**8 t steel-track undercarriage with portal frame**

**Who and why**
- Builders of drill rigs, work platforms and small crushers need a self-driven base that fits narrow site roads.
- It works outdoors on rock, gravel and mud. They supply the machine, oil and controls.

**Targets**
- Payload: 8,000 kg while moving, centred on the base
- Climb, back up and hold on 30° at full load; turn on the spot
- At least 4 km/h on the level
- At most 3.0 m long and 1.4 m wide, everything included
- Own mass at most 2,300 kg
- At least 150 mm clear between the tracks
- Ground pressure at most 125 kPa
- Track tension set on site with service-van tools
- A whole track side exchanged without opening its track

**Must fit**
- Oil: 300 bar, 94 L/min a side; G1/2 working lines, G1/4 drain and speed shift
- Machine feet, M12, 365 mm above ground: centred 905 and 145 mm ahead of mid-length, 222 and 208 mm each side of centre; its rear rests unbolted 630 mm behind mid-length, 454 mm above ground
- Portal top 1,083 mm above ground; M12 bolts 515 and 565 mm each side of centre, 102 mm apart lengthwise; 150 kg per end
- Equipment over each track at 672 mm height, 50 kg a side
- One 30 kg bracket on two M10, 140 mm apart, at 796 mm height
- One 20 kg bracket on two M8, 120 mm apart, at the rear
- One 40 mm locating pin a side, 3 kN
- Portal equipment and brackets see 2 g shocks
- Towing: 17 t bow shackle to EN 13889, jaw 60 mm, pin 42 mm
- Transport: four 4 t lashing points

**Volume, cost and maker**
- 100 a year, in lots, to order
- Works cost: at most €22,000 each
- Maker: steel fabricator with a machine shop. Its ordinary mills take 1.5 m; portal-mill time is scarce.

# The design

**What 8 t on two narrow tracks asks for**

I budget 1,930 kg for the base, so 9,930 kg, or 97.4 kN, stands on the ground. On 30° the slope takes 48.7 kN, and rolling at 8 % adds about 6.7 kN: 27.7 kN a track. Turning on the spot, with 1.6 m of track on the ground and friction of 0.6, takes 0.6 × 97.4 × 1.6 / 4 = 23 kN m. Over an 860 mm gauge that is 27 kN a track, or 31 kN with rolling. The narrow gauge makes turning harder than climbing.

Shoe width comes from ground pressure. At 280 mm I get 97.4 / (2 × 0.28 × 1.6) = 109 kPa; at 240 mm it would be 127 kPa, over the limit. Wider shoes tempt me, but the portal's posts pass the upper run with their outer faces 272 mm from centre. The 280 mm shoe starts at 290 mm. A 400 mm shoe would start at 230 mm and strike them.

**Two sides that come off**

A single welded frame would save bolts, but a side could not be exchanged. I make a ladder-shaped centre frame and two side frames. Each side sits on two dowels and is held by 16 M16 bolts, put in from the centre side, where the track is not in the way. Four pass through the longitudinal tube, which has 38 mm holes for the socket.

If one track takes the whole weight, it acts 130 mm outside the joint: 12.7 kN m. The lower row of 12 bolts is 118 mm below the upper edge of the main joint, so it sees 107 kN, about 9 kN a bolt. The threads are in a 20 mm doubler, because the 8 mm wall is too thin for them.

The cross members are two 140 × 80 × 6 tubes and a box at the rear, closed above and open below. With all the weight on one track and 215 mm between track and machine feet, the moment is 21 kN m. The two tubes alone would see 160 MPa.

The cost aim and 100 bases a year settle the frames: laser-cut plate, bent channels and sawn tube, welded in jigs. Cast frames would need large patterns for 200 sides a year. The soles and flange plates are over 1.7 m long, too long for the ordinary mills, so they are drilled after welding. Only the drive seats need the portal mill.

**Driving**

I buy the travel drives complete; developing a gearbox for 200 a year would not fit the cost. The motor displaces 50 or 30 cm³, and the reducer is 51.4:1. On the sprocket's 208 mm pitch radius, climbing needs 5.8 kN m and turning 6.5 kN m. The drive is rated at 8.2 kN m and peaks at 11.7 kN m, or 56 kN of chain pull. At 94 L/min the small displacement gives 61 rpm. With 9.5 chain pitches of 135 mm a turn, that is 4.7 km/h.

The sprocket has 19 half-pitch gaps. As the number is odd, a bush meets each gap only every second turn, which spreads the wear. Sprockets and idlers are sand-cast in 42CrMo4 and machined, since 200 of each do not pay for forging dies. Links do: 8,000 of each hand a year are drop-forged, as are 8,000 shoes.

The drive hangs on a 30 mm plate, 83 mm to the side of the chain's middle. I load the sprocket with 113 kN, as if both runs were at peak pull. The plate alone would then see about 325 MPa at its root. A 20 mm band around its edge guards the motor and raises the stiffness 5.2 times. The highest stress is then about 196 MPa, at the band's free edge, before I count the gusset and stripper. If a stone drives the recoil to its stop at peak pull, the sprocket sees the spring's 92 kN and the chain's 56 kN, together 148 kN, and that edge about 257 MPa. S355 of 20 mm yields at 345 MPa, so a quarter is in hand before drive torque, fillet welds and fatigue, which are still to be worked out. A 12 mm band would reach about 373 MPa there, over its yield of 355 MPa.

**Keeping the chain tight**

When the base backs uphill, the pull runs over the top and round the idler, which sees it twice: 55 kN on the slope and 113 kN at peak torque. A plain screw adjuster is cheap, but it rusts and gives no way to a stone. I put a grease cylinder and a coil spring in line. The spring is 590 mm free and 490 mm fitted; at 654 N/mm it holds 65 kN, so the idler stands still on the slope. It gives 40 mm and reaches 92 kN, with 680 MPa in its 37 mm wire, or about 960 MPa at the inside of the coil. Then the tie rod's shoulder stops it.

The 55 mm plunger turns 113 kN into about 475 bar. The adjuster moves 70 mm forward, which takes up 140 mm of chain. That is 2.6 % wear, or one link, and a gland stops it before the seal can leave its bore.

**Rollers, chain and hoses**

Eight rollers a side carry 6.1 kN each on the flat. On a kerb one may take half the machine, 49 kN; its 36 mm axle then sees about 310 MPa, which 42CrMo4 tempered to a yield of 750 MPa bears. The shells turn on bronze bushes in oil, behind bought floating seals. Pins are 22 mm; peak pull shears them at 74 MPa over two sections. Bolted guides keep the links in line near the idler and at mid-length.

Four hoses a side run between the drive plate and the sprocket, then through the end plate and the side wall into the rear box. Each has one bend of 115 mm radius; the larger size needs 100 mm. A bolted angle keeps stones off them. The unions are reached from below.

**The portal**

Two posts of the same 140 × 80 × 6 tube carry the top plate. With 300 kg on top, 50 kg over each track and the 30 kg bracket, all at 2 g sideways, the more loaded post sees 2.6 kN m at its foot, or 39 MPa. The feet are bolted, so the portal goes on last and comes off for transport or service. The 8 t goes into the centre frame, never through the posts.

**Building and servicing it**

The three frames are welded and painted, and the sides are bolted on. Each spring is compressed in a press and locked by its nut. The idler and tensioner then slide in from the front as one unit. Rollers, drives, hoses and sprockets follow. The chain is wound round and closed by a master link with lighter-fitting pins; guides, shoes and portal come last. On site, tension is set with a grease gun behind a cover with two bolts.

**Check against the brief**

- Payload 8,000 kg: not fully shown. The cross tubes' 160 MPa is below their 355 MPa yield, but side walls, welds and fatigue have to be worked out before the load test.
- 30° and turning: drive torque met. The brakes must hold 5.1 kN m each; to be tested. Grip isn't shown: climbing takes friction of up to 0.66, so gravel and mud need pull tests, and the shoes taller ribs if they slip. Against tipping, 30° is permitted only straight up or down and with the common centre at most 0.75 m up. Higher machines leave the brief's 30° open: builders have yet to give their centre's height, and the roller base may have to grow.
- Speed: met, 4.7 km/h, or 4.2 with a tenth leaking.
- Length: met, 2,580 mm new and 2,650 mm with the adjuster fully out.
- Width: met, about 1,200 mm with the lashing rings hanging and 1,356 mm with them straight out.
- Mass: open, 1,930 kg budgeted. The heavier pieces may add some 160 kg, too near 2,300 kg for a guess; all pieces have to be summed, and the first base is to be weighed.
- Clearance: met, 180 mm under the rear box and 165 mm at the end plates' inner corners.
- Ground pressure: met, 109 kPa on average with the load centred, but high for soft ground.
- Tension on site: met, with a grease gun.
- Exchange of a side: the bolts are reached with the track on; drawing the hoses out through the wall is to be tested.
- Oil, machine feet, portal, bracket and pin positions: met.
- 2 g shocks, centred on the bolts: met. Ribs aside, the top plate sees 85 MPa, shelves 29, the arm 28 and posts 39, against 345 MPa; the rear bracket pulls only 0.4 kN.
- Locating pins: met, 3 kN at the tip puts 40 MPa on C45 that yields at 305 MPa.
- Towing: the 55 mm lug with its 44 mm hole fits the shackle; its pull is to be tested.
- Lashing: four bought 4 t points on backed walls; to be pull-tested.
- Cost: not costed; quotes and hours have to be summed against €22,000. Flat-cut weldments, cast wheels, forged links and bought drives serve it.

Weak spots remain. The narrow gauge limits how high the machine's centre of gravity may be: turned across a 30° slope, the loaded base tips about its lower track's middle once the common centre lies 0.43 / tan 30° = 0.74 m up. I therefore permit side slopes only up to half the tipping tangent, 0.215 m over the centre's height, where the upper track still carries a quarter of the weight. That is 19° with the common centre 0.6 m up, 15° at 0.8 m, 12° at 1.0 m, 10° at 1.2 m and 8° at 1.5 m. Steeper slopes are taken straight up or down, but there too height sets a limit: on 30° the base tips about its last roller, 0.65 m from mid-length, once the common centre lies 0.65 / tan 30° = 1.13 m up. Lengthwise I permit two thirds of the tipping tangent, 0.433 m over the centre's height: 30° up to 0.75 m, 28° at 0.8 m, 23° at 1.0 m, 19° at 1.2 m and 16° at 1.5 m. The manual must give builders these slopes; the base has no tilt sensor, so they have to be asked for an alarm in their controls. A tilt test must prove the slopes before release. No guide stands next to the sprocket; a sum of the side loads there must decide whether one is added. The shelf ribs clear the upper shoes by only about 10 mm, so they must become shallower. At full flow the oil runs at 10 m/s in the 14 mm fittings, which costs pressure and heat; how much is to be calculated before release. The 257 MPa in the drive plate's band, with the recoil at its stop, is a hand sum; strain gauges on the first base have to confirm it.

design.py (build123d, millimetres) builds the pieces and their assembly, and ends with product, the parts list, where each made piece names the folder of its shop programs. Its other words: bodies: what moves as one, the first standing still; joins: how the copies of a body hold; joints: a tree, each at 0 in the pose drawn; stops: copies that meet at the end of a range; loops: pins that close a linkage; couples: gears, screws, belts and cables; rolls: how it runs on the floor; springs: their two ends; cables: drawn only; order: each copy with the way it comes from, and how far; show: about six seconds of the product at work; along: threaded on before the wire is fixed; carries: the load of its use; yearly: how many are made in a year; spec: the ratings, loads, sizes and flows of such a product; drives: what moves each axis; tools: tool points with their payload. Part 1 of 4:

FILE: design.py
"""Steel crawler undercarriage, 8 t class, with a portal frame. The drives are at +x; the left track is at -y."""

import functools
from math import atan2, cos, degrees, dist, hypot, pi, radians, sin, sqrt, tan

from build123d import *


# ---------------------------------------------------------------- layout
GAUGE = 860
SIDES = (-1, 1)
SPROCKET_X, SPROCKET_Z = 1020, 303
IDLER_X, IDLER_Z = -1018, 303
ROLLER_FIRST, ROLLER_STEP, ROLLERS = -680, 190, 8
ROLLER_XS = [ROLLER_FIRST + k * ROLLER_STEP for k in range(ROLLERS)]
CARRIER_X = 85
CLEARANCE = {6: 6.6, 8: 9, 10: 11, 12: 13.5, 14: 15.5, 16: 17.5, 20: 22}
LEAD_IN = 1

# ---------------------------------------------------------------- chain: x from the bush to the pin, z toward the shoe
PITCH, LINKS = 135, 40
PIN_D, BUSH_D, BUSH_BORE, PRESS = 22, 35, 22.4, 0.08
LINK_SEAT, LINK_RAIL = 34, 38  # from the pin to the shoe and to the rail
LINK_IN, LINK_PARTING, LINK_OUT, LINK_GAP = 25, 43, 62, 1.5  # from the chain's middle
BUSH_BOSS, PIN_BOSS, LINK_STEP, RAIL_LAP = 29, 27, 37, 8
WINDOW_W, WINDOW_H, WINDOW_R, NUT_SEAT = 28, 40, 5.5, 20
CHAIN_SEAL_D, CHAIN_SEAL_T, BUSH_STAND = 35, 2.5, 2  # the bush stands into the next link's counterbore, which buries the seal
CHAIN_SEAL_SEAT = BUSH_STAND + CHAIN_SEAL_T
MASTER_LINK, MASTER_PRESS, MASTER_DIMPLE = 3, 0.04, (8, 2)  # the link that closes the chain: short bushes, and lighter pins with a mark
PIN_L, BUSH_L, MASTER_BUSH_L = 2 * LINK_OUT + 4, 2 * (LINK_PARTING + BUSH_STAND) + LINK_GAP, 2 * LINK_PARTING - 1
FORGE_DRAFT, LINK_STOCK = 5, 2
SHOE_W, SHOE_T, RIB_H, RIB_LEAN, RIB_ROOT_R, HEEL = 280, 8, 18, 2, 3, 5
RIBS = ((1, 27), (60, 74), (111, 125))
LIP_R, LIP_ANGLE, LIP_START = 32, 35, 124
SHOE_BOLTS = ((46, 36), (89, 49.5))  # pattern 99 x 72 x 43 of the 135 mm chain
SHOE_BOLT, SHOE_BOLT_L, SHOE_HOLE, SHOE_NUT = 12, 35, 12.5, (27, 18, 12)
MUD_SLOTS, MUD_SLOT_W = (42, 62), 18
NOTCH_IN, NOTCH_OUT, NOTCH_X, NOTCH_R = 22, 65, 125, 6.5
PIN_LEVEL = LINK_SEAT + SHOE_T + RIB_H

# ---------------------------------------------------------------- sprocket, idler and rollers: z is the axis
TEETH = 19  # half pitch: every second gap takes a bush
PITCH_R = PITCH / 2 / sin(2 * pi / TEETH)
TIP_R, GAP_R, FLANK_ANGLE, TOOTH_W, TIP_W, TAPER_R, SPROCKET_WEB, SPROCKET_RIM_R = 218, 19, 32, 34, 24, 196, 18, 168
IDLER_D, IDLER_W, IDLER_RIM, IDLER_WEB, IDLER_HUB_D = 340, 100, 18, 18, 120
GUIDE_RIB_W, GUIDE_RIB_H = 40, 17  # the rib runs between the links
CAST_DRAFT, CAST_STOCK = 2, 3
ROLLER_D, ROLLER_L, ROLLER_FLANGE_D, ROLLER_FLANGE, ROLLER_WAIST_D, ROLLER_WAIST, WAIST_FLARE = 110, 152, 132, 9, 80, 36, 7
OIL_ROOM_D, OIL_ROOM_L, OIL_GROOVE, PLUG_D, PLUG_PITCH, PLUG_L = 56, 40, (4, 1), 10, 1, 8
AXLE_D, AXLE_END_D, BEARING_D = 36, 32, 44  # of the rollers: journal, its ends and the bush's seat
IDLER_AXLE_D, IDLER_AXLE_END_D, IDLER_BEARING_D = 50, 45, 60  # the idler bears twice the track's pull, 113 kN at most
AXLE_L, END_PLAY, RUNNING_FIT = 236, 0.5, 0.08
OIL_WAY_X, OIL_WAY_END, OIL_OUTLET_Z, OIL_OUTLET_D = -12, 12, 16, 5  # in the idler's axle, beside its pin
BEARING_L, BEARING_FLANGE, BEARING_RIM = 42, 3, 3
BEARING_PRESS, JOURNAL_FIT = 0.09, 0.16  # pressing closes the bush by half of the journal's play
SEAL_BORE, SEAL_SLEEVE, SEAL_FACE, SEAL_D = 1, 7, 14, 21  # diameters of a floating seal and of its pocket, over that of the bush's seat
SEAL_POCKET, SEAL_GAP, SEAL_RING_L, SEAL_RING_T, SEAL_SQUEEZE, SEAL_GRIP = 10, 1, 6.5, 2, 1.5, 0.5  # the squeeze is that of each half
HUB_FLOOR, SEAL_PLANE, AXLE_SHOULDER = ROLLER_L / 2 - SEAL_POCKET, (ROLLER_L + SEAL_GAP) / 2, ROLLER_L / 2 + SEAL_GAP + SEAL_POCKET
BEARING_NOSE = AXLE_SHOULDER - HUB_FLOOR - END_PLAY / 2  # it passes through the seal, and takes the thrust
AXLE_CORD, AXLE_GROOVE, AXLE_GROOVE_W, AXLE_SEAL_IN = 2.5, 2, 3.3, 5.5  # O-rings keep the oil from the collars' bores
COLLAR_L, COLLAR_W, COLLAR_FACE, COLLAR_EAR, COLLAR_R, COLLAR_BOLTS, COLLAR_BOLT = 128, 40, 38, 22, 38, 100, 14
COLLAR_Y = (ROLLER_L + COLLAR_W) / 2 + SEAL_GAP
COLLAR_SPOT, COLLAR_SPOT_D, BORE_LEAD_IN = 2, 23, 0.5
AXLE_PIN, AXLE_PIN_Y, AXLE_PIN_L, IDLER_PIN_L = 8, 104, 60, 80
ROLLER_Z = PIN_LEVEL + LINK_RAIL + ROLLER_D / 2
CARRIER_D, CARRIER_RECESS_D, CARRIER_RECESS = 84, 56, 40
CAP_D, CAP_T, CAP_PCD, CAP_SCREWS, CAP_HOLE = 82, 5, 68, 3, 16
THRUST_T, THRUST_HOLE = 6, 28

# ---------------------------------------------------------------- side frame: y from the track's middle, + outward
FRAME_W, FRAME_T, FRAME_BEND_R, FRAME_TOP, FRAME_FRONT, FRAME_REAR = 260, 8, 10, 412, -1075, 718
SOLE_IN, SOLE_OUT, SOLE_T = 82, 142, 18  # 6 clear of the rollers, for what bending and welding scatter
SOLE_Z = ROLLER_Z + COLLAR_FACE
FRAME_BOTTOM = SOLE_Z + SOLE_T
CARRIER_Z = FRAME_TOP + COLLAR_FACE
IDLER_SLOT_W, IDLER_SLOT_X, IDLER_SLOT_R = 150, -720, 40
ROLLER_WINDOW_X, ROLLER_WINDOW_L, ROLLER_WINDOW_IN, ROLLER_WINDOW_OUT, ROLLER_WINDOW_R = 64, 128, -81, 92, 8  # it ends short of the bend
SEAT_L, SEAT_T, SEAT_LEDGE, SEAT_R = 280, 15, 5, 20  # the ledge takes a fillet weld all round the window
SEAT_W = FRAME_W - 2 * (FRAME_T + FRAME_BEND_R)
HOOD_W, HOOD_T, HOOD_REAR = 224, 8, -650
NOSE_L, NOSE_T, NOSE_BOTTOM, NOSE_TOP, NOSE_POINT = 420, 6, 212, 388, 40
NOSE_RIB_L, NOSE_RIB_W, NOSE_RIB_ZS, SIGHT_X, SIGHT_Z, SIGHT_D = 350, 30, (238, 362), -803, 278, 24
END_W, END_T, END_BOTTOM, END_TOP = 284, 25, 165, 426
BULKHEAD_XS, BULKHEAD_T, BULKHEAD_BOTTOM = (-170, 355), 30, 224
SLIDE_RAIL_L, SLIDE_RAIL_W, SLIDE_RAIL_H = 330, 35, 20
DOUBLER_T, DOUBLER_FRONT, DOUBLER_TOP = 20, -700, 350  # inside the inner wall, tapped for the frame bolts
ACCESS_X, ACCESS_Z, ACCESS_D, COVER_D, COVER_T, COVER_BOLTS = -210, 300, 80, 150, 4, 116
DRIVE_PLATE_Y, DRIVE_PLATE_T, DRIVE_SEAT, DRIVE_SEAT_D = -70, 30, 2, 280  # the drive's seat is sunk into the plate after welding
DRIVE_PLATE_FACE = DRIVE_PLATE_Y + DRIVE_SEAT
GUARD_R, GUARD_T, GUARD_W, GUARD_ROOTS = 173, 20, 65, (172, 417)
GUARD_SET_BACK = 6  # from the plate's face, so that the links pass the band wherever they run on the teeth
GUARD_EDGE = DRIVE_PLATE_FACE - GUARD_SET_BACK
STRIPPER_L, STRIPPER_W, STRIPPER_T, STRIPPER_Z = 95, 135, 12, 190
TOP_GUSSET_L, TOP_GUSSET_W, TOP_GUSSET_LEGS, TOP_GUSSET_R, TOP_GUSSET_T = 138, 142, (48, 64), 30, 15
HOSE_GUARD_L, HOSE_GUARD_H, HOSE_GUARD_W, HOSE_GUARD_T, HOSE_GUARD_R, HOSE_GUARD_Y = 115, 170, 76, 4, 6, -29  # between the hoses and the sprocket
HOSE_GUARD_BOLTS = [(32, SPROCKET_Z + s * 55) for s in SIDES]
NOSE_GUIDE_X, CHAIN_GUIDE_X, NOSE_GUIDE_DROP, CHAIN_GUIDE_DROP = -870, -110, 46, 70
CHAIN_GUIDE_L, CHAIN_GUIDE_TIP, CHAIN_GUIDE_T, CHAIN_GUIDE_R, CHAIN_GUIDE_Y, CHAIN_GUIDE_LIP, CHAIN_GUIDE_ANGLE = 268, 180, 10, 22, 134, 60, 50
GUIDE_FOOT_IN, GUIDE_FOOT_OUT, GUIDE_FOOT_Y, GUIDE_FOOT_T, GUIDE_GUSSET_X, GUIDE_BOLT_X, GUIDE_BOLT_Y = 68, 122, 78, 15, 75, 102, 99  # between the rollers' collars
RING_XS, RING_Z, RING_ROD, RING_W, RING_L, KEEPER_W, KEEPER_H = (-585, 570), 345, 20, 70, 90, 44, 64
RING_STAND = 18
BACKING_L, BACKING_H, BACKING_T = 120, 96, 12  # inside the wall, behind each keeper
RING_SWINGS = {-1: (50, 8), 1: (8, 8)}
STUB_X, STUB_Y, STUB_BLOCK, STUB_BLOCK_H, STUB_BLOCK_T = 231, 72, 80, 68, 20  # the block stands outboard of the links, however the chain sags
STUB_D, STUB_L, STUB_RISE, STUB_SCREWS, STUB_SCREW_RISE, STUB_KEY_T, STUB_RECESS = 40, 43, 26, 48, 56, 6, (16, 10)

# ---------------------------------------------------------------- tensioner
TAKE_UP, SLACKEN, RECOIL = 70, 20, 40  # from a new chain: forward for 2.6 % of wear or one link less, back to open the chain
SLIDE_H, SLIDE_W, SLIDE_NOSE, SLIDE_PLAY, SLIDE_BOLTS, SLIDE_BOLT_Y, SLIDE_HOLE = 100, 42, 50, 3, 64, 102, 36
SLIDE_Y = (ROLLER_L + SLIDE_W) / 2 + SEAL_GAP
SLIDE_CHAMFER, YOKE_CHAMFER = 8, 6  # they clear the fillet welds of the slide's rails
YOKE_X, YOKE_T = -820, 25
# 654 N/mm: 65 kN as fitted, which holds the idler when the loaded base backs up its steepest slope, and 92 kN at the end of the recoil
SPRING_D, SPRING_WIRE, SPRING_COILS, SPRING_FITTED, SPRING_FREE = 185, 37, 9, 490, 590
SPRING_SEAT_T, SPIGOT_D, SPIGOT_L, POCKET_D, POCKET, SEAT_PCD, SEAT_HOLE = 14, 105, 45, 56, 40, 75, 22
SEAT_RING_T, SEAT_RING_L, SEAT_RING_PRESS = 20, 45, 0.08
BARREL_D, BARREL_SEAT_D, BARREL_FLANGE_D, BARREL_FLANGE, BARREL_FLOOR, BARREL_HOLE = 88, 90, 108, 25, 70, 52
GLAND_T, GLAND_PCD, GLAND_PLAY, GLAND_HOLE = 15, 86, 1, 20
PLUNGER_D, PLUNGER_HEAD, NECK_D, PLUNGER_FOOT_D, PLUNGER_BOLTS, PLUNGER_HOLE, GREASE_WAY_D, GREASE_WAY_L = 55, 70, 45, 66, 42, 22, 20, 200
PLUNGER_SEAL_BACK, SEAL_CORD, SEAL_GROOVE_W, BACK_UP_T = 15, 5, 6.6, 1.5
SEAL_GROOVE_D = PLUNGER_D - 2 * 0.82 * SEAL_CORD
SPRING_X, NUT_X = YOKE_X + YOKE_T + SPRING_SEAT_T, YOKE_X + YOKE_T + POCKET
SEAT_RING_X = SPRING_X + SPRING_FITTED + SEAT_RING_T  # its back, on the barrel's flange
MOUTH_X = SEAT_RING_X + BARREL_FLANGE
PLUNGER_FOOT = BULKHEAD_XS[0] - MOUTH_X - GLAND_T - SLACKEN  # the gland meets the foot at one end of the stroke, and the head at the other
PLUNGER_L = BULKHEAD_XS[0] - MOUTH_X + TAKE_UP + PLUNGER_HEAD
SEAL_Z = PLUNGER_SEAL_BACK - PLUNGER_L
BARREL_DEPTH = TAKE_UP + PLUNGER_HEAD + SLACKEN + 2
BARREL_L = BARREL_DEPTH + BARREL_FLOOR
TIE_D, TIE_BODY_D, TIE_IN, TIE_THREAD, TIE_OUT = 24, 36, 36, 42, 32
TIE_RELIEF_D, TIE_RELIEF = 25, 10  # in the barrel, for the run-out of the rod's thread
TIE_X = NUT_X - TIE_OUT
TIE_STOP, TIE_SEAT = SPRING_X + SPIGOT_L + RECOIL - TIE_X, MOUTH_X - BARREL_L - TIE_X
TIE_L = TIE_SEAT + TIE_IN
VALVE_X, VALVE_THREAD, VALVE_PITCH, VALVE_IN, VALVE_SEAT, VALVE_SEAT_D, VALVE_RING_D, VALVE_RING_T = -190, 16, 1.5, 16, 30, 27, 22, 1.5

# ---------------------------------------------------------------- travel drive: z outward from its mounting face
MOUNT_SPIGOT, MOUNT_PCD, MOUNT_D, MOUNT_T, DRIVE_BOLTS = 204, 244, 270, 32, 12  # standard face: 12 x M16 on 244
DRUM_D, DRUM_PCD, DRUM_FLANGE_D, DRUM_FLANGE_T, DRUM_END = 250, 282, 306, 22, 200  # standard face: 12 x M14 on 282
SPIGOT_FIT = 0.1
DRUM_FACE = -DRIVE_PLATE_Y - SPROCKET_WEB / 2
LID_T, LID_PCD, LID_PLUGS, LID_PLUG_PCD, LID_PLUG_START = 14, 228, 4, 160, 60
MOTOR_REAR, MOTOR_ROOM_D, MOTOR_ROOM_END, SPINDLE_D, SPINDLE_END = -25, 124, 72, 160, 108
BLOCK_T, BLOCK_BOSS_D, BLOCK_BOSS, BLOCK_BOLTS = 16, 84, 126, 72
MAIN_BEARING_D, MAIN_BEARING_W, MAIN_BEARING_ZS = 200, 20, (46, 72)
SHAFT_D, SHAFT_BEARING_D, SHAFT_BEARING_W, SHAFT_BEARING_ZS = 25, 52, 15, (-42, 72)
CYLINDERS_D, CYLINDERS_L, PISTON_D, PISTON_PCD, PISTONS, SWASH_ANGLE = 96, 48, 17, 70, 9, 19  # 50 cm3 a turn
MODULE, RING_TEETH, SUN_TEETH, GEAR_ZS, GEAR_WS, PLANET_PIN, NEEDLE_D = 2.5, 85, (11, 17), (174, 109), (20, 45), 32, 4
PLANET_TEETH = [(RING_TEETH - sun) // 2 for sun in SUN_TEETH]
PLANET_ORBITS = [MODULE * (sun + planet) / 2 for sun, planet in zip(SUN_TEETH, PLANET_TEETH)]
RATIO = (1 + RING_TEETH / SUN_TEETH[0]) * (1 + RING_TEETH / SUN_TEETH[1]) - 1
LARGE_HOSE, SMALL_HOSE = 24, 13  # outsides of compact 350 bar hoses, DN16 and DN6, which bend to R100 and R50
PIPE_THREADS = {LARGE_HOSE: (20.955, 1.814, 27), SMALL_HOSE: (13.157, 1.337, 19)}  # for each hose: G1/2 or G1/4, pitch, spanner size
FITTING_BORES = {LARGE_HOSE: 14, SMALL_HOSE: 6}
PORTS = ((60, SMALL_HOSE), (24, LARGE_HOSE), (-24, LARGE_HOSE), (-60, SMALL_HOSE))  # height from the axis and hose: drain, A, B, shift
PORT_FACE, PORT_Z, PORT_BLOCK, PORT_DEPTH, FITTING_L, NIPPLE_IN = 150, 21, 160, 16, 28, 12
UNION_Z, UNION_L = 316, 38
UNIONS = [(y, UNION_Z + rise, hose) for (y, rise), (_, hose) in zip(((185, 42), (130, 19), (130, -19), (185, -42)), PORTS)]
SWIVEL_IN, SWIVEL_OUT, FERRULE_L, FERRULE_WALL, HOSE_END_L, ELBOW_R, ELBOW_RISE, ELBOW_L = 14, 6, 40, 3, 52, 24, 39, 70
HOSE_R, HOSE_SLOT, WALL_SLOT, WALL_SLOT_X, GROMMET_T = 115, (36, 150, 14), (56, 108, 12), 634, 4  # each hose has one bend; slots: width, height, corner

# ---------------------------------------------------------------- centre frame
FLANGE_T, FLANGE_BOTTOM, FLANGE_FRONT, FLANGE_STEP = 25, 215, -1010, 528
FLANGE_Y = (GAUGE - FRAME_W) / 2 - FLANGE_T
RAIL_W, RAIL_H, TUBE_WALL, TUBE_R, RAIL_TOP = 60, 100, 6, 9, 350
RAIL_Y, RAIL_Z = FLANGE_Y - RAIL_W, RAIL_TOP - RAIL_H / 2
TUBE_X, TUBE_Y = 140, 80  # the tube of the cross beams and the posts
PORTAL_X = 80
BEAM_XS = (FLANGE_FRONT + TUBE_X / 2, PORTAL_X)
BOX_FRONT, BOX_REAR, BOX_TOP, BOX_BOTTOM, BOX_T = 548, 708, 454, 180, 10
BOX_X = (BOX_FRONT + BOX_REAR) / 2
FRAME_BOLT, FRAME_BOLT_Z, DOWEL_D, DOWEL_L, DOWEL_PLAY, KEY_HOLE_D = 16, 232, 16, 40, 0.25, 38
FRAME_BOLTS = [(x, FRAME_BOLT_Z) for x in (-985, -895, -660, -440, -220, -110, 0, 160, 310, 425, 590, 666)]  # under the rail, where the track's load pulls
RAIL_BOLTS = [(x, RAIL_Z) for x in (-110, -20, 180, 510)]  # through the rail, against the side loads of a turn
DOWELS = [(x, FRAME_BOLT_Z) for x in (-780, 490)]
BOX_FLOOR_Z, BOX_VENT_Y, BOX_RIB_BOTTOM, BOX_RIB_T = 400, 60, 240, 20
VENT_D = 8  # lets the air out of a tube while it is welded shut
DRAIN_D = 12  # lets out the water that gets into a rail by its key holes
TOW_T, TOW_R, TOW_L, TOW_Z, TOW_HOLE = 55, 48, 100, 297, 44  # for a 17 t bow shackle to EN 13889: jaw 60, pin 42
CORNER, GUSSET_T, SNIPE = 95, 12, 12
FRONT_T, FRONT_TOP, FRONT_NOTCH, FRONT_R, FRONT_RIB_Y = 20, 405, 100, 12, 130
PAD_T, PAD_THREAD, REAR_PAD_T, REAR_PAD_THREAD = 15, 12, 8, 8
RAIL_PAD, RAIL_PAD_AT, FRONT_PAD, FRONT_PAD_AT, CENTRE_PAD, REAR_PAD, REAR_PAD_AT = (112, 145), (-145, 208), (120, 100), (-905, 222), (64, 64), (80, 180), (612, 160)

# ---------------------------------------------------------------- portal
FOOT_L, FOOT_IN, FOOT_OUT, FOOT_T, POST_SEAT_T, FOOT_BOLTS, FOOT_BOLT_YS = 250, 135, 288, 15, 20, 200, (160, 265)
FOOT_Z = RAIL_TOP + POST_SEAT_T
POST_Y, PORTAL_TOP, TOP_L, TOP_T = 232, 1083, 1180, 20
POST_OUT = POST_Y + TUBE_Y / 2
TOP_SLOT, TOP_SLOT_X, TOP_SLOT_YS = (28, 15), 51, (515, 565)
WING_L, WING_H, WING_KNEE, WING_TIP, WING_T = 295, 92, 85, 10, 15
SHELF_L, SHELF_T, SHELF_TOP, SHELF_HOLES = 290, 15, 672, (55, 255)
SHELF_RIB, FOOT_RIB = (190, 58), (52, 95)
ARM_L, ARM_W, ARM_T, ARM_TOP, ARM_Y, ARM_HOLES, ARM_THREAD = 215, 40, 20, 796, 221, (55, 195), 10
EYE_W, EYE_H, EYE_T, EYE_Y, EYE_HOLE = 44, 30, 10, 15, 14


# ================================================================ shared features
def plate(outline, thickness, holes=(), radius=0):
    """A flat piece on z = 0. holes: (x, y, diameter)."""
    with BuildPart() as part:
        with BuildSketch() as sketch:
            Polygon(*outline, align=None)
            if radius:
                fillet(sketch.vertices(), radius)
            for x, y, d in holes:
                with Locations((x, y)):
                    Circle(d / 2, mode=Mode.SUBTRACT)
        extrude(sketch.sketch, amount=thickness, dir=(0, 0, 1))
    return part.part


def oblong(x0, x1, y0, y1):
    return [(x0, y0), (x1, y0), (x1, y1), (x0, y1)]


def turned(profile):
    """A body of revolution about z from (radius, z) corners; a third number rounds the corner."""
    with BuildPart() as part:
        with BuildSketch(Plane.XZ) as sketch:
            Polygon(*[corner[:2] for corner in profile], align=None)
            for r, z, blend in (corner for corner in profile if len(corner) == 3):
                fillet(sketch.vertices().sort_by_distance((r, z))[0], blend)
        revolve(sketch.sketch, Axis.Z)
    return part.part


def ring(bore, outside, z0, z1):
    return turned(oblong(bore / 2, outside / 2, z0, z1))


def mirrored(half):
    return [(r, -z, *blend) for r, z, *blend in reversed(half)]


def both_ends(half):
    """A profile that is given for z > 0, from the bore outward, and its mirror image."""
    return [*half, *mirrored(half)]


def circle_of(count, diameter, start=0):
    return [(diameter / 2 * cos(a), diameter / 2 * sin(a)) for a in (radians(start + 360 * k / count) for k in range(count))]


def bore(at, direction, d, depth, point=False):
    """A hole to subtract, with a drill's point if it is blind."""
    return Plane(at, z_dir=direction) * turned([(0, 0), (d / 2, 0), (d / 2, depth), (0, depth + point * d / 2 / tan(radians(70)))])


def gusset(length, height, thickness=GUSSET_T):
    """A rib for a corner at the origin, sniped to clear the corner's weld."""
    return plate([(SNIPE, 0), (length, 0), (length, SNIPE), (SNIPE, height), (0, height), (0, SNIPE)], thickness)


def tube(width, height, length, vented=True):
    """The vent is in the middle of the wall at -y."""
    with BuildPart() as part:
        with BuildSketch():
            RectangleRounded(width, height, TUBE_R)
            RectangleRounded(width - 2 * TUBE_WALL, height - 2 * TUBE_WALL, TUBE_R - TUBE_WALL, mode=Mode.SUBTRACT)
        extrude(amount=length)
        if vented:
            add(bore((0, -height / 2, length / 2), (0, 1, 0), VENT_D, TUBE_WALL), mode=Mode.SUBTRACT)
    return part.part


def pad(size, holes, thickness=PAD_T, thread=PAD_THREAD):
    return plate(oblong(-size[0] / 2, size[0] / 2, -size[1] / 2, size[1] / 2), thickness, [(x, y, thread) for x, y in holes], 4)


# ================================================================ chain
def link_half(boss_x, boss_r, web_x, stock=0):
    """The outline of one end of a link with the web, on the forging's parting."""
    way = 1 if web_x > boss_x else -1
    top, rail = LINK_SEAT + stock, -LINK_RAIL - stock
    with BuildSketch() as sketch:
        with Locations((boss_x, 0)):
            Circle(boss_r)
        Polygon(*[(boss_x - way * boss_r * cos(radians(30)), -boss_r / 2), (boss_x - way * RAIL_LAP, rail), (web_x, rail), (web_x, top),
                  (boss_x + way * 28, top), (boss_x + way * 20, boss_r), (boss_x, boss_r)][::way], align=None)
    return sketch.sketch


def link_forging(stock=0):
    """The link lies on its side: y toward the shoe, z outward from the parting. stock: for milling the rail and the seat."""
    inner, outer = LINK_IN - LINK_PARTING, LINK_OUT - LINK_PARTING
    (near, _), (far, _) = SHOE_BOLTS
    with BuildPart() as link:
        extrude(link_half(0, BUSH_BOSS, PITCH - LINK_STEP, stock), amount=inner, taper=FORGE_DRAFT)
        extrude(link_half(PITCH, PIN_BOSS, LINK_STEP, stock), amount=outer, taper=FORGE_DRAFT)
        with BuildSketch(Plane.XZ):  # the ramps of the offset
            Polygon((LINK_STEP - 9, 7), (near + 10, 7), (near + 30, outer), (near + 30, outer + 1), (LINK_STEP - 9, outer + 1), align=None)
            Polygon((far - 30, inner - 1), (PITCH - LINK_STEP + 9, inner - 1), (PITCH - LINK_STEP + 9, -7), (far - 10, -7), (far - 30, inner), align=None)
        extrude(amount=PITCH, both=True, mode=Mode.SUBTRACT)
    return link.part


@functools.cache
def make_left_link():
    gap = LINK_GAP / 2
    with BuildPart() as link:
        add(link_forging(LINK_STOCK))
        with Locations((0, (LINK_SEAT - LINK_RAIL) / 2)):  # milled rail and shoe seat
            Box(3 * PITCH, LINK_SEAT + LINK_RAIL, PITCH, mode=Mode.INTERSECT)
        with BuildSketch(Plane.XY.offset(-gap)):  # faced where the neighbours lap
            Polygon(*oblong(-PITCH, LINK_STEP, -PITCH, PITCH), align=None)
        extrude(amount=LINK_GAP, mode=Mode.SUBTRACT)
        with BuildSketch(Plane.XY.offset(-gap)):
            Polygon(*oblong(PITCH - LINK_STEP, 2 * PITCH, -PITCH, PITCH), align=None)
        extrude(amount=LINK_GAP, mode=Mode.SUBTRACT)
        with BuildSketch():
            Circle(BUSH_D / 2)
            with Locations((PITCH, 0)):
                Circle(PIN_D / 2)
            with Locations(*[(x, NUT_SEAT - WINDOW_H / 2) for x, _ in SHOE_BOLTS]):
                RectangleRounded(WINDOW_W, WINDOW_H, WINDOW_R)
        extrude(amount=PITCH, both=True, mode=Mode.SUBTRACT)
        add(bore((PITCH, 0, 0), (0, 0, 1), CHAIN_SEAL_D + 1, gap + CHAIN_SEAL_SEAT), mode=Mode.SUBTRACT)
        for x, y in SHOE_BOLTS:
            add(bore((x, LINK_SEAT, y - LINK_PARTING), (0, -1, 0), SHOE_HOLE, LINK_SEAT), mode=Mode.SUBTRACT)
    return link.part


def make_right_link():
    with BuildPart() as link:
        add(mirror(make_left_link(), Plane.XY, mode=Mode.PRIVATE))
    return link.part


def track_pin_profile(press=PRESS):
    r = (PIN_D + press) / 2
    return both_ends([(0, PIN_L / 2), (r - LEAD_IN, PIN_L / 2), (r, PIN_L / 2 - 2 * LEAD_IN)])


def make_track_pin():
    return turned(track_pin_profile())


def make_master_pin():
    with BuildPart() as pin:
        add(turned(track_pin_profile(MASTER_PRESS)))
        for way in SIDES:
            add(bore((0, 0, way * PIN_L / 2), (0, 0, -way), *MASTER_DIMPLE, True), mode=Mode.SUBTRACT)
    return pin.part


def track_bush_profile(length):
    r, b, end = (BUSH_D + PRESS) / 2, BUSH_BORE / 2, length / 2
    return both_ends([(b, end - 0.5), (b + 0.5, end), (r - 0.5, end), (r, end - LEAD_IN)])


def make_track_bush():
    return turned(track_bush_profile(BUSH_L))


def make_master_bush():
    """It doesn't stand into the next link, so the two slide together."""
    return turned(track_bush_profile(MASTER_BUSH_L))


def shoe_underside():
    """From the trailing edge, bevelled so that the chain can bend back, to the tip of the lip, which curls round the pin under the next shoe."""
    inner, tip = LIP_R - SHOE_T, radians(LIP_ANGLE)
    return [(RIBS[0][0], LINK_SEAT + SHOE_T), (RIBS[0][0] + HEEL, LINK_SEAT), (LIP_START, LINK_SEAT), (PITCH - 4, inner + 1),
            (PITCH + inner * sin(tip), inner * cos(tip)), (PITCH + LIP_R * sin(tip) + 0.5, LIP_R * cos(tip) - 6)]


@functools.cache
def shoe_forging():
    face, top, tip = LINK_SEAT + SHOE_T, PIN_LEVEL, radians(LIP_ANGLE)
    under = shoe_underside()
    ribs = [p for x0, x1 in RIBS for p in ((x0, face), (x0 + RIB_LEAN, top), (x1 - RIB_LEAN, top), (x1, face))]
    crown, lip = (PITCH, LIP_R), (PITCH + LIP_R * sin(tip), LIP_R * cos(tip))
    with BuildPart() as shoe:
        with BuildSketch(Plane.XZ) as section:
            with BuildLine():
                Polyline(lip, *reversed(under), *ribs[1:], crown)
                RadiusArc(crown, lip, LIP_R)
            make_face()
            fillet([v for v in section.vertices() if abs(v.Y - face) < 0.01 and RIBS[0][0] + 1 < v.X < RIBS[-1][1] - 1], RIB_ROOT_R)
        extrude(amount=SHOE_W / 2, both=True)
        lean = tan(radians(FORGE_DRAFT)) * PITCH
        with BuildSketch(Plane.YZ):
            Polygon((-SHOE_W / 2, 18), (SHOE_W / 2, 18), (SHOE_W / 2 - lean, 18 + PITCH), (lean - SHOE_W / 2, 18 + PITCH), align=None)
        extrude(amount=2 * PITCH, mode=Mode.INTERSECT)
    return shoe.part


def make_shoe():
    with BuildPart() as shoe:
        add(shoe_forging())
        with BuildSketch():
            for (x, y), length in zip(SHOE_BOLTS, MUD_SLOTS):
                with Locations((x, y), (x, -y)):
                    Circle(SHOE_HOLE / 2)
                with Locations((x, 0)):
                    SlotOverall(length, MUD_SLOT_W, rotation=90)
            with Locations(*[(NOTCH_X + 25, s * (NOTCH_IN + NOTCH_OUT) / 2) for s in SIDES]):
                RectangleRounded(50, NOTCH_OUT - NOTCH_IN, NOTCH_R)
        extrude(amount=PIN_LEVEL, mode=Mode.SUBTRACT)
    return shoe.part


def chain_path(sag):
    """The line that the pins follow, from behind the sprocket over its top, forward and round; the upper run hangs by sag."""
    idler_r = hypot(IDLER_D / 2 + LINK_RAIL, PITCH / 2) + 0.05
    top = CARRIER_Z + CARRIER_D / 2 + LINK_RAIL

    def arc(x, z, r, a0, a1):
        return [(x + r * cos(radians(a)), z + r * sin(radians(a))) for a in (a0 + (a1 - a0) * k / 400 for k in range(401))]

    def hanging(a, b):
        return [(a[0] + (b[0] - a[0]) * t, a[1] + (b[1] - a[1]) * t - 4 * sag * t * (1 - t)) for t in (k / 40 for k in range(1, 40))]

    crest = [(CARRIER_X + PITCH, top), (CARRIER_X - PITCH, top)]  # the link on the carrier roller lies level; a free chain hangs up to 15 lower beside it
    leaving = lambda x, z, end: degrees(atan2(4 * sag + z - top, abs(x - end[0])))
    idler = arc(IDLER_X, IDLER_Z, idler_r, 90 - leaving(IDLER_X, IDLER_Z + idler_r, crest[1]), 263)
    sprocket = arc(SPROCKET_X, SPROCKET_Z, PITCH_R, -81, 90 + leaving(SPROCKET_X, SPROCKET_Z + PITCH_R, crest[0]))
    floor = [(ROLLER_XS[0] - PITCH, PIN_LEVEL), (ROLLER_XS[-1] + PITCH, PIN_LEVEL)]
    return [*sprocket[180:], *hanging(sprocket[-1], crest[0]), *crest, *hanging(crest[1], idler[0]), *idler, *floor, *sprocket]


def step_off(path, start):
    """Pins a pitch apart along the path; the last one should fall on the first."""
    pins, k = [start], next(i for i, p in enumerate(path) if p[1] > start[1])
    while len(pins) <= LINKS:
        while dist(path[k], pins[-1]) < PITCH:
            k += 1
        (ax, az), (bx, bz), (px, pz) = path[k - 1], path[k], pins[-1]
        length = hypot(bx - ax, bz - az)
        ux, uz = (bx - ax) / length, (bz - az) / length
        ahead, aside = (px - ax) * ux + (pz - az) * uz, (px - ax) * uz - (pz - az) * ux
        run = ahead + sqrt(PITCH**2 - aside**2)
        pins.append((ax + run * ux, az + run * uz))
    return pins


SEATED = 71  # angle of the bush that sits in the top gap of the sprocket


def chain_pins(turn=0):
    """The 40 bushes with the sprocket turned forward by so many degrees; the sag takes up the slack."""
    steps, rest = divmod(turn, 720 / TEETH)
    angle = radians(SEATED + rest - 720 / TEETH)
    start = (SPROCKET_X + PITCH_R * cos(angle), SPROCKET_Z + PITCH_R * sin(angle))
    low, high = 0, 60
    for _ in range(24):
        sag = (low + high) / 2
        pins = step_off(chain_path(sag), start)
        low, high = (sag, high) if pins[-1][1] > start[1] else (low, sag)
    return [pins[(k + int(steps) + 1) % LINKS] for k in range(LINKS)], sag


# ================================================================ sprocket, idler and rollers
def drafted(half):
    """A cast wheel from the profile of its upper face, with draft toward the parting on its bore and rim."""
    lean, (inner, z0), (outer, z1) = tan(radians(CAST_DRAFT)), half[0], half[-1]
    return turned([(inner - lean * z0 * bool(inner), 0), *half, (outer + lean * z1, 0), *mirrored(half)])


@functools.cache
def sprocket_casting(stock=0):
    """The teeth stay as cast. stock: for milling the web and the bore."""
    web, rim, step, flank = SPROCKET_WEB / 2 + stock, TOOTH_W / 2, SPROCKET_RIM_R - 10, radians(FLANK_ANGLE)
    x0, y0 = PITCH_R - GAP_R * sin(flank), GAP_R * cos(flank)
    x1, y1 = x0 + GAP_R * 2 * cos(flank), y0 + GAP_R * 2 * sin(flank)
    with BuildSketch() as gap:
        with BuildLine():
            ThreePointArc((x0, y0), (PITCH_R - GAP_R, 0), (x0, -y0))
            Polyline((x0, -y0), (x1, -y1), (x1, y1), (x0, y0))
        make_face()
    with BuildPart() as casting:
        add(drafted([((DRUM_D - 2) / 2 - stock, web), (step, web), (SPROCKET_RIM_R, rim), (TAPER_R, rim), (TIP_R, TIP_W / 2)]))
        for way in SIDES:
            half = extrude(gap.sketch, amount=way * TOOTH_W, taper=-CAST_DRAFT, mode=Mode.PRIVATE)
            with PolarLocations(0, TEETH):
                add(half, mode=Mode.SUBTRACT)
    return casting.part


def make_sprocket():
    with BuildPart() as sprocket:
        add(sprocket_casting(CAST_STOCK))
        for way in SIDES:
            add(bore((0, 0, way * SPROCKET_WEB / 2), (0, 0, way), 2 * SPROCKET_RIM_R - 20, TOOTH_W), mode=Mode.SUBTRACT)
        Hole((DRUM_D + SPIGOT_FIT) / 2)
        with Locations(*circle_of(DRIVE_BOLTS, DRUM_PCD)):
            Cylinder(CLEARANCE[14] / 2, TOOTH_W, mode=Mode.SUBTRACT)
    return sprocket.part


def hub_bore(seat_d=BEARING_D):
    """The seats of a bush and a seal, from the middle outward."""
    end, r, pocket = ROLLER_L / 2, seat_d / 2, (seat_d + SEAL_D) / 2
    return [(r, HUB_FLOOR - LEAD_IN), (r + LEAD_IN, HUB_FLOOR), (pocket, HUB_FLOOR), (pocket, end - LEAD_IN), (pocket + LEAD_IN, end)]


def idler_profile(stock=0):
    """From the hub's face over the web to the guide rib. stock: for milling the hub, the treads and the rib."""
    lean, face, rim, web, blend = tan(radians(CAST_DRAFT)), ROLLER_L / 2 + stock, IDLER_W / 2, IDLER_WEB / 2, 12
    hub, inner, tread, rib = IDLER_HUB_D / 2, IDLER_D / 2 - IDLER_RIM, IDLER_D / 2 + stock, GUIDE_RIB_W / 2 + stock
    return [(hub - stock * lean, face), (hub + (ROLLER_L / 2 - web) * lean, web, blend), (inner - (rim - web) * lean, web, blend), (inner, rim, 3), (tread, rim),
            (tread + (rim - rib) * lean, rib, stock) if stock else (tread, rib), (tread + GUIDE_RIB_H, rib)]


def make_idler():
    return turned(both_ends(hub_bore(IDLER_BEARING_D) + idler_profile()))


def roller_profile():
    end, flange, tread, waist = ROLLER_L / 2, ROLLER_FLANGE_D / 2, ROLLER_D / 2, ROLLER_WAIST / 2
    root = end - ROLLER_FLANGE - 2
    return [(flange - LEAD_IN, end), (flange, end - LEAD_IN), (flange, end - ROLLER_FLANGE), (tread, root), (tread, waist + WAIST_FLARE), (ROLLER_WAIST_D / 2, waist)]


def make_roller():
    """The room between its bushes is filled with oil, and leak-tested, through a plug in the waist."""
    with BuildPart() as roller:
        add(turned(both_ends(hub_bore() + roller_profile())))
        Cylinder(OIL_ROOM_D / 2, OIL_ROOM_L, mode=Mode.SUBTRACT)
        add(bore((0, 0, 0), (1, 0, 0), PLUG_D, ROLLER_D), mode=Mode.SUBTRACT)
    return roller.part


def carrier_profile():
    """The carrier roller is overhung: its seal is at -z, its cap at +z."""
    end, r, tread, rib = ROLLER_L / 2, BEARING_D / 2, CARRIER_D / 2, GUIDE_RIB_W / 2
    out, floor = end - CAP_T, end - CAP_T - CARRIER_RECESS
    inside = [*mirrored(hub_bore()), (r, floor - LEAD_IN), (r + LEAD_IN, floor), (CARRIER_RECESS_D / 2, floor), (CARRIER_RECESS_D / 2, out)]
    outside = [(tread - LEAD_IN, out), (tread, out - LEAD_IN), (tread, rib), (tread + 10, rib - 2), (tread + 10, 2 - rib), (tread, -rib), (tread, LEAD_IN - end), (tread - LEAD_IN, -end)]
    return inside, outside


def make_carrier_roller():
    inside, outside = carrier_profile()
    with BuildPart() as roller:
        add(turned(inside + outside))
        for x, y in circle_of(CAP_SCREWS, CAP_PCD):
            add(bore((x, y, outside[0][1]), (0, 0, -1), 6, CAP_HOLE, True), mode=Mode.SUBTRACT)
    return roller.part


def make_carrier_cap():
    with BuildPart() as cap:
        with BuildSketch():
            Circle(CAP_D / 2)
            Circle(PLUG_D / 2, mode=Mode.SUBTRACT)
            with Locations(*circle_of(CAP_SCREWS, CAP_PCD)):
                Circle(CLEARANCE[6] / 2, mode=Mode.SUBTRACT)
        extrude(amount=CAP_T)
    return cap.part


CARRIER_FLOOR = ROLLER_L / 2 - CAP_T - CARRIER_RECESS
THRUST_Z = CARRIER_FLOOR + BEARING_NOSE + END_PLAY / 2


def axle_end(journal_d=AXLE_D, end_d=AXLE_END_D):
    r, end, tip = (journal_d - JOURNAL_FIT) / 2, (end_d - RUNNING_FIT) / 2, AXLE_L / 2
    return [(0, tip), (end - LEAD_IN, tip), (end, tip - LEAD_IN), (end, AXLE_SHOULDER), (r - 0.3, AXLE_SHOULDER), (r, AXLE_SHOULDER - 0.3)]


def axle_groove(way):
    """Where the O-ring's groove at one end begins and ends."""
    return [way * (AXLE_SHOULDER + AXLE_SEAL_IN) + s * AXLE_GROOVE_W / 2 for s in SIDES]


def pinned_axle(profile, end_d, ways):
    """With a groove and a pin's hole at the given ends."""
    with BuildPart() as axle:
        add(turned(profile))
        for way in ways:
            add(ring(end_d - 2 * AXLE_GROOVE, end_d, *axle_groove(way)), mode=Mode.SUBTRACT)
            add(bore((0, -end_d, way * AXLE_PIN_Y), (0, 1, 0), AXLE_PIN, 2 * end_d), mode=Mode.SUBTRACT)
    return axle.part


def make_axle():
    return pinned_axle(both_ends(axle_end()), AXLE_END_D, SIDES)


def make_idler_axle():
    """Oil goes in by a plug in its end, and comes out between the bushes."""
    end = (OIL_WAY_X, 0, AXLE_L / 2)
    with BuildPart() as axle:
        add(pinned_axle(both_ends(axle_end(IDLER_AXLE_D, IDLER_AXLE_END_D)), IDLER_AXLE_END_D, SIDES))
        add(bore(end, (0, 0, -1), PLUG_D - PLUG_PITCH, AXLE_L / 2 - OIL_WAY_END, True), mode=Mode.SUBTRACT)
        add(bore(end, (0, 0, -1), PLUG_D, PLUG_L + 3), mode=Mode.SUBTRACT)
        add(bore((OIL_WAY_X, 0, OIL_OUTLET_Z), (0, 1, 0), OIL_OUTLET_D, IDLER_AXLE_D), mode=Mode.SUBTRACT)
    return axle.part


def carrier_axle_profile():
    r = (AXLE_D - JOURNAL_FIT) / 2
    return [(0, THRUST_Z), (r - 0.5, THRUST_Z), (r, THRUST_Z - 0.5), *mirrored(axle_end())]


def make_carrier_axle():
    with BuildPart() as axle:
        add(pinned_axle(carrier_axle_profile(), AXLE_END_D, (-1,)))
        add(bore((0, 0, THRUST_Z), (0, 0, -1), 12, THRUST_HOLE, True), mode=Mode.SUBTRACT)
    return axle.part


def thrust_washer_profile():
    return oblong(CLEARANCE[12] / 2, BEARING_D / 2 + BEARING_RIM, 0, THRUST_T)


def make_thrust_washer():
    return turned(thrust_washer_profile())


def bearing_bush_profile(journal_d, seat_d):
    """The flange stands on z = 0."""
    r, b, flange, nose = (seat_d + BEARING_PRESS) / 2, journal_d / 2, seat_d / 2 + BEARING_RIM, (seat_d - SEAL_BORE) / 2
    return [(b, -BEARING_L), (r - 0.5, -BEARING_L), (r, LEAD_IN - BEARING_L), (r, 0), (flange, 0), (flange, BEARING_FLANGE), (nose, BEARING_FLANGE), (nose, BEARING_NOSE),
            (b + 0.5, BEARING_NOSE), (b, BEARING_NOSE - 0.5)]


def grooved_bush(journal_d, seat_d):
    """Its groove leads the oil along the journal, to the thrust face and the seal."""
    width, depth = OIL_GROOVE
    with BuildPart() as bush:
        add(turned(bearing_bush_profile(journal_d, seat_d)))
        with BuildSketch():
            Polygon(*oblong(0, journal_d / 2 + depth, -width / 2, width / 2), align=None)
        extrude(amount=BEARING_L, both=True, mode=Mode.SUBTRACT)
    return bush.part


def make_bearing_bush():
    return grooved_bush(AXLE_D, BEARING_D)


def make_idler_bush():
    return grooved_bush(IDLER_AXLE_D, IDLER_BEARING_D)


def collar_forging(stock=0):
    """The seat looks toward +y, and always has 2.5 to mill off. stock: for milling both faces."""
    half, ear = COLLAR_L / 2, COLLAR_FACE - COLLAR_EAR - COLLAR_SPOT
    with BuildPart() as forging:
        with BuildSketch() as sketch:
            Polygon(*oblong(-half, half, ear, COLLAR_FACE + 2.5), align=None)
            Polygon(*oblong(-COLLAR_R, COLLAR_R, 0, ear), align=None)
            Circle(COLLAR_R)
            fillet([v for v in sketch.vertices() if v.Y > 1], 3.5)
        for way in SIDES:
            extrude(sketch.sketch, amount=way * (COLLAR_W / 2 + stock), taper=FORGE_DRAFT)
    return forging.part


def axle_bore(width, end_d, seat_d):
    """Through a block of this width, with the pocket of the seal's fixed half at -z; both have a lead-in."""
    r, pocket, face, floor = end_d / 2, (seat_d + SEAL_D) / 2, -width / 2, SEAL_POCKET - width / 2
    return turned([(0, face), (pocket + BORE_LEAD_IN, face), (pocket, face + BORE_LEAD_IN), (pocket, floor), (r + BORE_LEAD_IN, floor), (r, floor + BORE_LEAD_IN), (r, -face), (0, -face)])


def make_collar():
    with BuildPart() as collar:
        add(collar_forging())
        split(bisect_by=Plane.XZ.offset(-COLLAR_FACE), keep=Keep.TOP)
        add(axle_bore(COLLAR_W, AXLE_END_D, BEARING_D), mode=Mode.SUBTRACT)
        add(bore((0, COLLAR_FACE, AXLE_PIN_Y - COLLAR_Y), (0, -1, 0), AXLE_PIN, COLLAR_FACE + COLLAR_R), mode=Mode.SUBTRACT)
        for s in SIDES:
            add(bore((s * COLLAR_BOLTS / 2, COLLAR_FACE, 0), (0, -1, 0), CLEARANCE[COLLAR_BOLT], COLLAR_EAR), mode=Mode.SUBTRACT)
            add(bore((s * COLLAR_BOLTS / 2, COLLAR_FACE - COLLAR_EAR, 0), (0, -1, 0), COLLAR_SPOT_D, COLLAR_FACE), mode=Mode.SUBTRACT)
    return collar.part


# ================================================================ tensioner: turned pieces have z toward the drive
def slide_outline():
    half, back = SLIDE_H / 2, YOKE_X - IDLER_X
    return [(-SLIDE_NOSE, 12 - half), (12 - SLIDE_NOSE, -half), (back, -half), (back, half), (12 - SLIDE_NOSE, half), (-SLIDE_NOSE, half - 12)]


def make_slide_block():
    """The idler is at -z."""
    with BuildPart() as block:
        with BuildSketch():
            Polygon(*slide_outline(), align=None)
        extrude(amount=SLIDE_W / 2, both=True)
        with BuildSketch(Plane.YZ) as section:
            Rectangle(SLIDE_H, SLIDE_W)
            chamfer(section.vertices().group_by(Axis.Y)[-1], SLIDE_CHAMFER)
        extrude(amount=YOKE_X - IDLER_X, both=True, mode=Mode.INTERSECT)
        add(axle_bore(SLIDE_W, IDLER_AXLE_END_D, IDLER_BEARING_D), mode=Mode.SUBTRACT)
        add(bore((0, SLIDE_H / 2, AXLE_PIN_Y - SLIDE_Y), (0, -1, 0), AXLE_PIN, SLIDE_H), mode=Mode.SUBTRACT)
        for s in SIDES:
            add(bore((YOKE_X - IDLER_X, s * SLIDE_BOLTS / 2, SLIDE_BOLT_Y - SLIDE_Y), (-1, 0, 0), 16, SLIDE_HOLE, True), mode=Mode.SUBTRACT)
    return block.part


SEAT_SCREWS = [(a * SEAT_PCD / 2 * cos(radians(30)), b * SEAT_PCD / 2 * sin(radians(30))) for a in SIDES for b in SIDES]


def make_yoke():
    """The spring seat is screwed to its disc, and the slide blocks to its arms."""
    with BuildPart() as yoke:
        with BuildSketch() as sketch:
            Rectangle(2 * SLIDE_Y + SLIDE_W - 2, SLIDE_H - 2)
            chamfer(sketch.vertices(), YOKE_CHAMFER)
            Circle(SPRING_D / 2)
            Circle(POCKET_D / 2, mode=Mode.SUBTRACT)
            with GridLocations(2 * SLIDE_BOLT_Y, SLIDE_BOLTS, 2, 2):
                Circle(CLEARANCE[16] / 2, mode=Mode.SUBTRACT)
            with Locations(*SEAT_SCREWS):
                Circle(CLEARANCE[10] / 2, mode=Mode.SUBTRACT)
        extrude(amount=YOKE_T)
    return yoke.part


def spring_seat_profile():
    """The pocket in its back takes the tie rod's nut."""
    b, end, pocket = TIE_D / 2 + 0.25, SPRING_SEAT_T + SPIGOT_L, POCKET_D / 2
    return [(pocket + LEAD_IN, 0), (SPRING_D / 2, 0), (SPRING_D / 2, SPRING_SEAT_T), (SPIGOT_D / 2, SPRING_SEAT_T), (SPIGOT_D / 2, end - 3), (SPIGOT_D / 2 - 3, end), (b, end), (b, POCKET), (pocket, POCKET), (pocket, LEAD_IN)]


def make_spring_seat():
    with BuildPart() as seat:
        add(turned(spring_seat_profile()))
        for x, y in SEAT_SCREWS:
            add(bore((x, y, 0), (0, 0, 1), 10, SEAT_HOLE, True), mode=Mode.SUBTRACT)
    return seat.part


def seat_ring_profile():
    """The spring's rear seat. Its back, on z = 0, bears on the barrel's flange."""
    b, spigot = BARREL_SEAT_D / 2, SPIGOT_D / 2
    return [(b + LEAD_IN, 0), (SPRING_D / 2, 0), (SPRING_D / 2, -SEAT_RING_T), (spigot, -SEAT_RING_T), (spigot, 3 - SEAT_RING_L), (spigot - 3, -SEAT_RING_L), (b, -SEAT_RING_L), (b, -LEAD_IN)]


def make_seat_ring():
    return turned(seat_ring_profile())


def make_recoil_spring():
    return ring(SPRING_D - 2 * SPRING_WIRE, SPRING_D, 0, SPRING_FITTED)

def tie_rod_profile():
    """Its thick part ends the recoil, and is screwed home against the barrel."""
    r, body = TIE_D / 2, TIE_BODY_D / 2
    return [(0, 0), (r - 2, 0), (r, 2), (r, TIE_STOP), (body, TIE_STOP), (body, TIE_SEAT), (r, TIE_SEAT), (r, TIE_L - 2), (r - 2, TIE_L), (0, TIE_L)]


def make_tie_rod():
    return turned(tie_rod_profile())


def plunger_profile():
    """Its foot stands on the bulkhead, at z = 0; the barrel slides on its head."""
    r, groove, neck, foot, b = (PLUNGER_D - RUNNING_FIT) / 2, SEAL_GROOVE_D / 2, NECK_D / 2, PLUNGER_FOOT_D / 2, PLUNGER_HEAD - PLUNGER_L
    g0, g1 = SEAL_Z + SEAL_GROOVE_W / 2 + BACK_UP_T, SEAL_Z - SEAL_GROOVE_W / 2
    return [(0, 0), (foot - LEAD_IN, 0), (foot, -LEAD_IN), (foot, -PLUNGER_FOOT), (neck, -PLUNGER_FOOT), (neck, b), (r, b), (r, g0), (groove, g0), (groove, g1), (r, g1),
            (r, 4 - PLUNGER_L), (r - 1.5, -PLUNGER_L), (0, -PLUNGER_L)]


VALVE_Z = VALVE_X - BULKHEAD_XS[0]


def make_plunger():
    """The grease goes from the valve in its foot along its axis into the barrel."""
    with BuildPart() as plunger:
        add(turned(plunger_profile()))
        add(bore((0, 0, -PLUNGER_L), (0, 0, 1), GREASE_WAY_D, GREASE_WAY_L, True), mode=Mode.SUBTRACT)
        add(bore((VALVE_SEAT, 0, VALVE_Z), (1, 0, 0), VALVE_SEAT_D, 10), mode=Mode.SUBTRACT)
        add(bore((VALVE_SEAT, 0, VALVE_Z), (-1, 0, 0), VALVE_THREAD, VALVE_SEAT), mode=Mode.SUBTRACT)
        for s in SIDES:
            add(bore((0, s * PLUNGER_BOLTS / 2, 0), (0, 0, -1), 12, PLUNGER_HOLE, True), mode=Mode.SUBTRACT)
    return plunger.part


def barrel_profile():
    """Its mouth is on z = 0; its closed end lies inside the spring."""
    r, seat, flange, b, seat_end = BARREL_D / 2, (BARREL_SEAT_D + SEAT_RING_PRESS) / 2, BARREL_FLANGE_D / 2, PLUNGER_D / 2, -BARREL_FLANGE - SEAT_RING_L
    return [(0, -BARREL_DEPTH), (b, -BARREL_DEPTH), (b, -4), (b + 1.5, 0), (flange - LEAD_IN, 0), (flange, -LEAD_IN), (flange, -BARREL_FLANGE), (seat, -BARREL_FLANGE), (seat, seat_end), (r, seat_end - 4),
            (r, 3 - BARREL_L), (r - 3, -BARREL_L), (0, -BARREL_L)]


GLAND_SCREWS = circle_of(6, GLAND_PCD, 30)


def make_barrel():
    with BuildPart() as barrel:
        add(turned(barrel_profile()))
        add(bore((0, 0, -BARREL_L), (0, 0, 1), TIE_D, BARREL_HOLE, True), mode=Mode.SUBTRACT)
        add(bore((0, 0, -BARREL_L), (0, 0, 1), TIE_RELIEF_D, TIE_RELIEF), mode=Mode.SUBTRACT)
        for x, y in GLAND_SCREWS:
            add(bore((x, y, 0), (0, 0, -1), 10, GLAND_HOLE, True), mode=Mode.SUBTRACT)
    return barrel.part


def make_gland():
    """Half a ring round the plunger's neck: it stops the barrel before the seal can leave its bore. The gap between the halves vents the room behind the head."""
    with BuildPart() as gland:
        with BuildSketch():
            Circle(BARREL_FLANGE_D / 2)
            Circle((NECK_D + GLAND_PLAY) / 2, mode=Mode.SUBTRACT)
            Polygon(*oblong(-BARREL_FLANGE_D, BARREL_FLANGE_D, -BARREL_FLANGE_D, GLAND_PLAY / 2), align=None, mode=Mode.SUBTRACT)
            with Locations(*GLAND_SCREWS):
                Circle(CLEARANCE[10] / 2, mode=Mode.SUBTRACT)
        extrude(amount=GLAND_T)
    return gland.part


# ================================================================ side frame
def idler_slot():
    with BuildSketch() as slot:
        with Locations((FRAME_FRONT, 0)):
            RectangleRounded((IDLER_SLOT_X - FRAME_FRONT) * 2, IDLER_SLOT_W, IDLER_SLOT_R)
    return slot.sketch


@functools.cache
def make_right_channel():
    """+y is its outer wall."""
    half, slot = FRAME_W / 2, idler_slot()
    with BuildPart() as channel:
        with BuildSketch(Plane.YZ.offset(FRAME_FRONT)):
            for inset, mode in ((0, Mode.ADD), (FRAME_T, Mode.SUBTRACT)):
                with Locations((0, FRAME_BOTTOM)):
                    RectangleRounded(FRAME_W - 2 * inset, 2 * (FRAME_TOP - FRAME_BOTTOM - inset), FRAME_BEND_R + FRAME_T - inset, mode=mode)
            Polygon(*oblong(-FRAME_W, FRAME_W, -FRAME_TOP, FRAME_BOTTOM), align=None, mode=Mode.SUBTRACT)
        extrude(amount=FRAME_REAR - FRAME_FRONT)
        with BuildSketch(Plane.XY.offset(FRAME_TOP)):
            add(slot)
            with Locations((ROLLER_WINDOW_X, (ROLLER_WINDOW_IN + ROLLER_WINDOW_OUT) / 2)):
                RectangleRounded(ROLLER_WINDOW_L, ROLLER_WINDOW_OUT - ROLLER_WINDOW_IN, ROLLER_WINDOW_R)
            with Locations(*[(CARRIER_X + s * COLLAR_BOLTS / 2, -COLLAR_Y) for s in SIDES]):
                Circle(CLEARANCE[COLLAR_BOLT] / 2)
        extrude(amount=-FRAME_T, mode=Mode.SUBTRACT)
        with BuildSketch(Plane.XZ.offset(-half)):
            with Locations((ACCESS_X, ACCESS_Z)):
                Circle(ACCESS_D / 2)
                with Locations((0, COVER_BOLTS / 2), (0, -COVER_BOLTS / 2)):
                    Circle(4)
        extrude(amount=FRAME_T, mode=Mode.SUBTRACT)
        with BuildSketch(Plane.XZ.offset(half)):
            with Locations(*FRAME_BOLTS, *RAIL_BOLTS):
                Circle(CLEARANCE[FRAME_BOLT] / 2)
            with Locations(*DOWELS):
                Circle((DOWEL_D + DOWEL_PLAY) / 2)
            with Locations((WALL_SLOT_X, UNION_Z)):
                RectangleRounded(*WALL_SLOT)
        extrude(amount=-FRAME_T, mode=Mode.SUBTRACT)
    return channel.part


def make_left_channel():
    with BuildPart() as channel:
        add(mirror(make_right_channel(), Plane.XZ, mode=Mode.PRIVATE))
    return channel.part


def make_sole():
    rollers = [(x + s * COLLAR_BOLTS / 2, COLLAR_Y, COLLAR_BOLT) for x in ROLLER_XS for s in SIDES]
    guides = [(x + s * GUIDE_BOLT_X, GUIDE_BOLT_Y, 16) for x in (NOSE_GUIDE_X, CHAIN_GUIDE_X) for s in SIDES]
    return plate(oblong(FRAME_FRONT, FRAME_REAR, SOLE_IN, SOLE_OUT), SOLE_T, rollers + guides)


def with_hose_slot(blank, centre, slot, thickness):
    with BuildPart() as part:
        add(blank)
        with BuildSketch():
            with Locations(centre):
                RectangleRounded(*slot)
        extrude(amount=thickness, mode=Mode.SUBTRACT)
    return part.part


def frame_holes(bolt_d, dowel_d):
    return [(x, z, bolt_d) for x, z in FRAME_BOLTS + RAIL_BOLTS] + [(x, z, dowel_d) for x, z in DOWELS]


def make_doubler():
    """It spreads the frame bolts' load over the wall and into the bulkheads; its tongue is the lower inner rail of the idler's slide."""
    rail = IDLER_Z - (SLIDE_H + SLIDE_PLAY) / 2
    outline = [(FRAME_FRONT, FLANGE_BOTTOM), (FRAME_REAR, FLANGE_BOTTOM), (FRAME_REAR, DOUBLER_TOP), (DOUBLER_FRONT + 80, DOUBLER_TOP), (DOUBLER_FRONT, rail), (FRAME_FRONT, rail)]
    return with_hose_slot(plate(outline, DOUBLER_T, frame_holes(FRAME_BOLT, DOWEL_D + DOWEL_PLAY)), (WALL_SLOT_X, UNION_Z), WALL_SLOT, DOUBLER_T)


HOSE_Y = DRIVE_PLATE_Y + PORT_Z
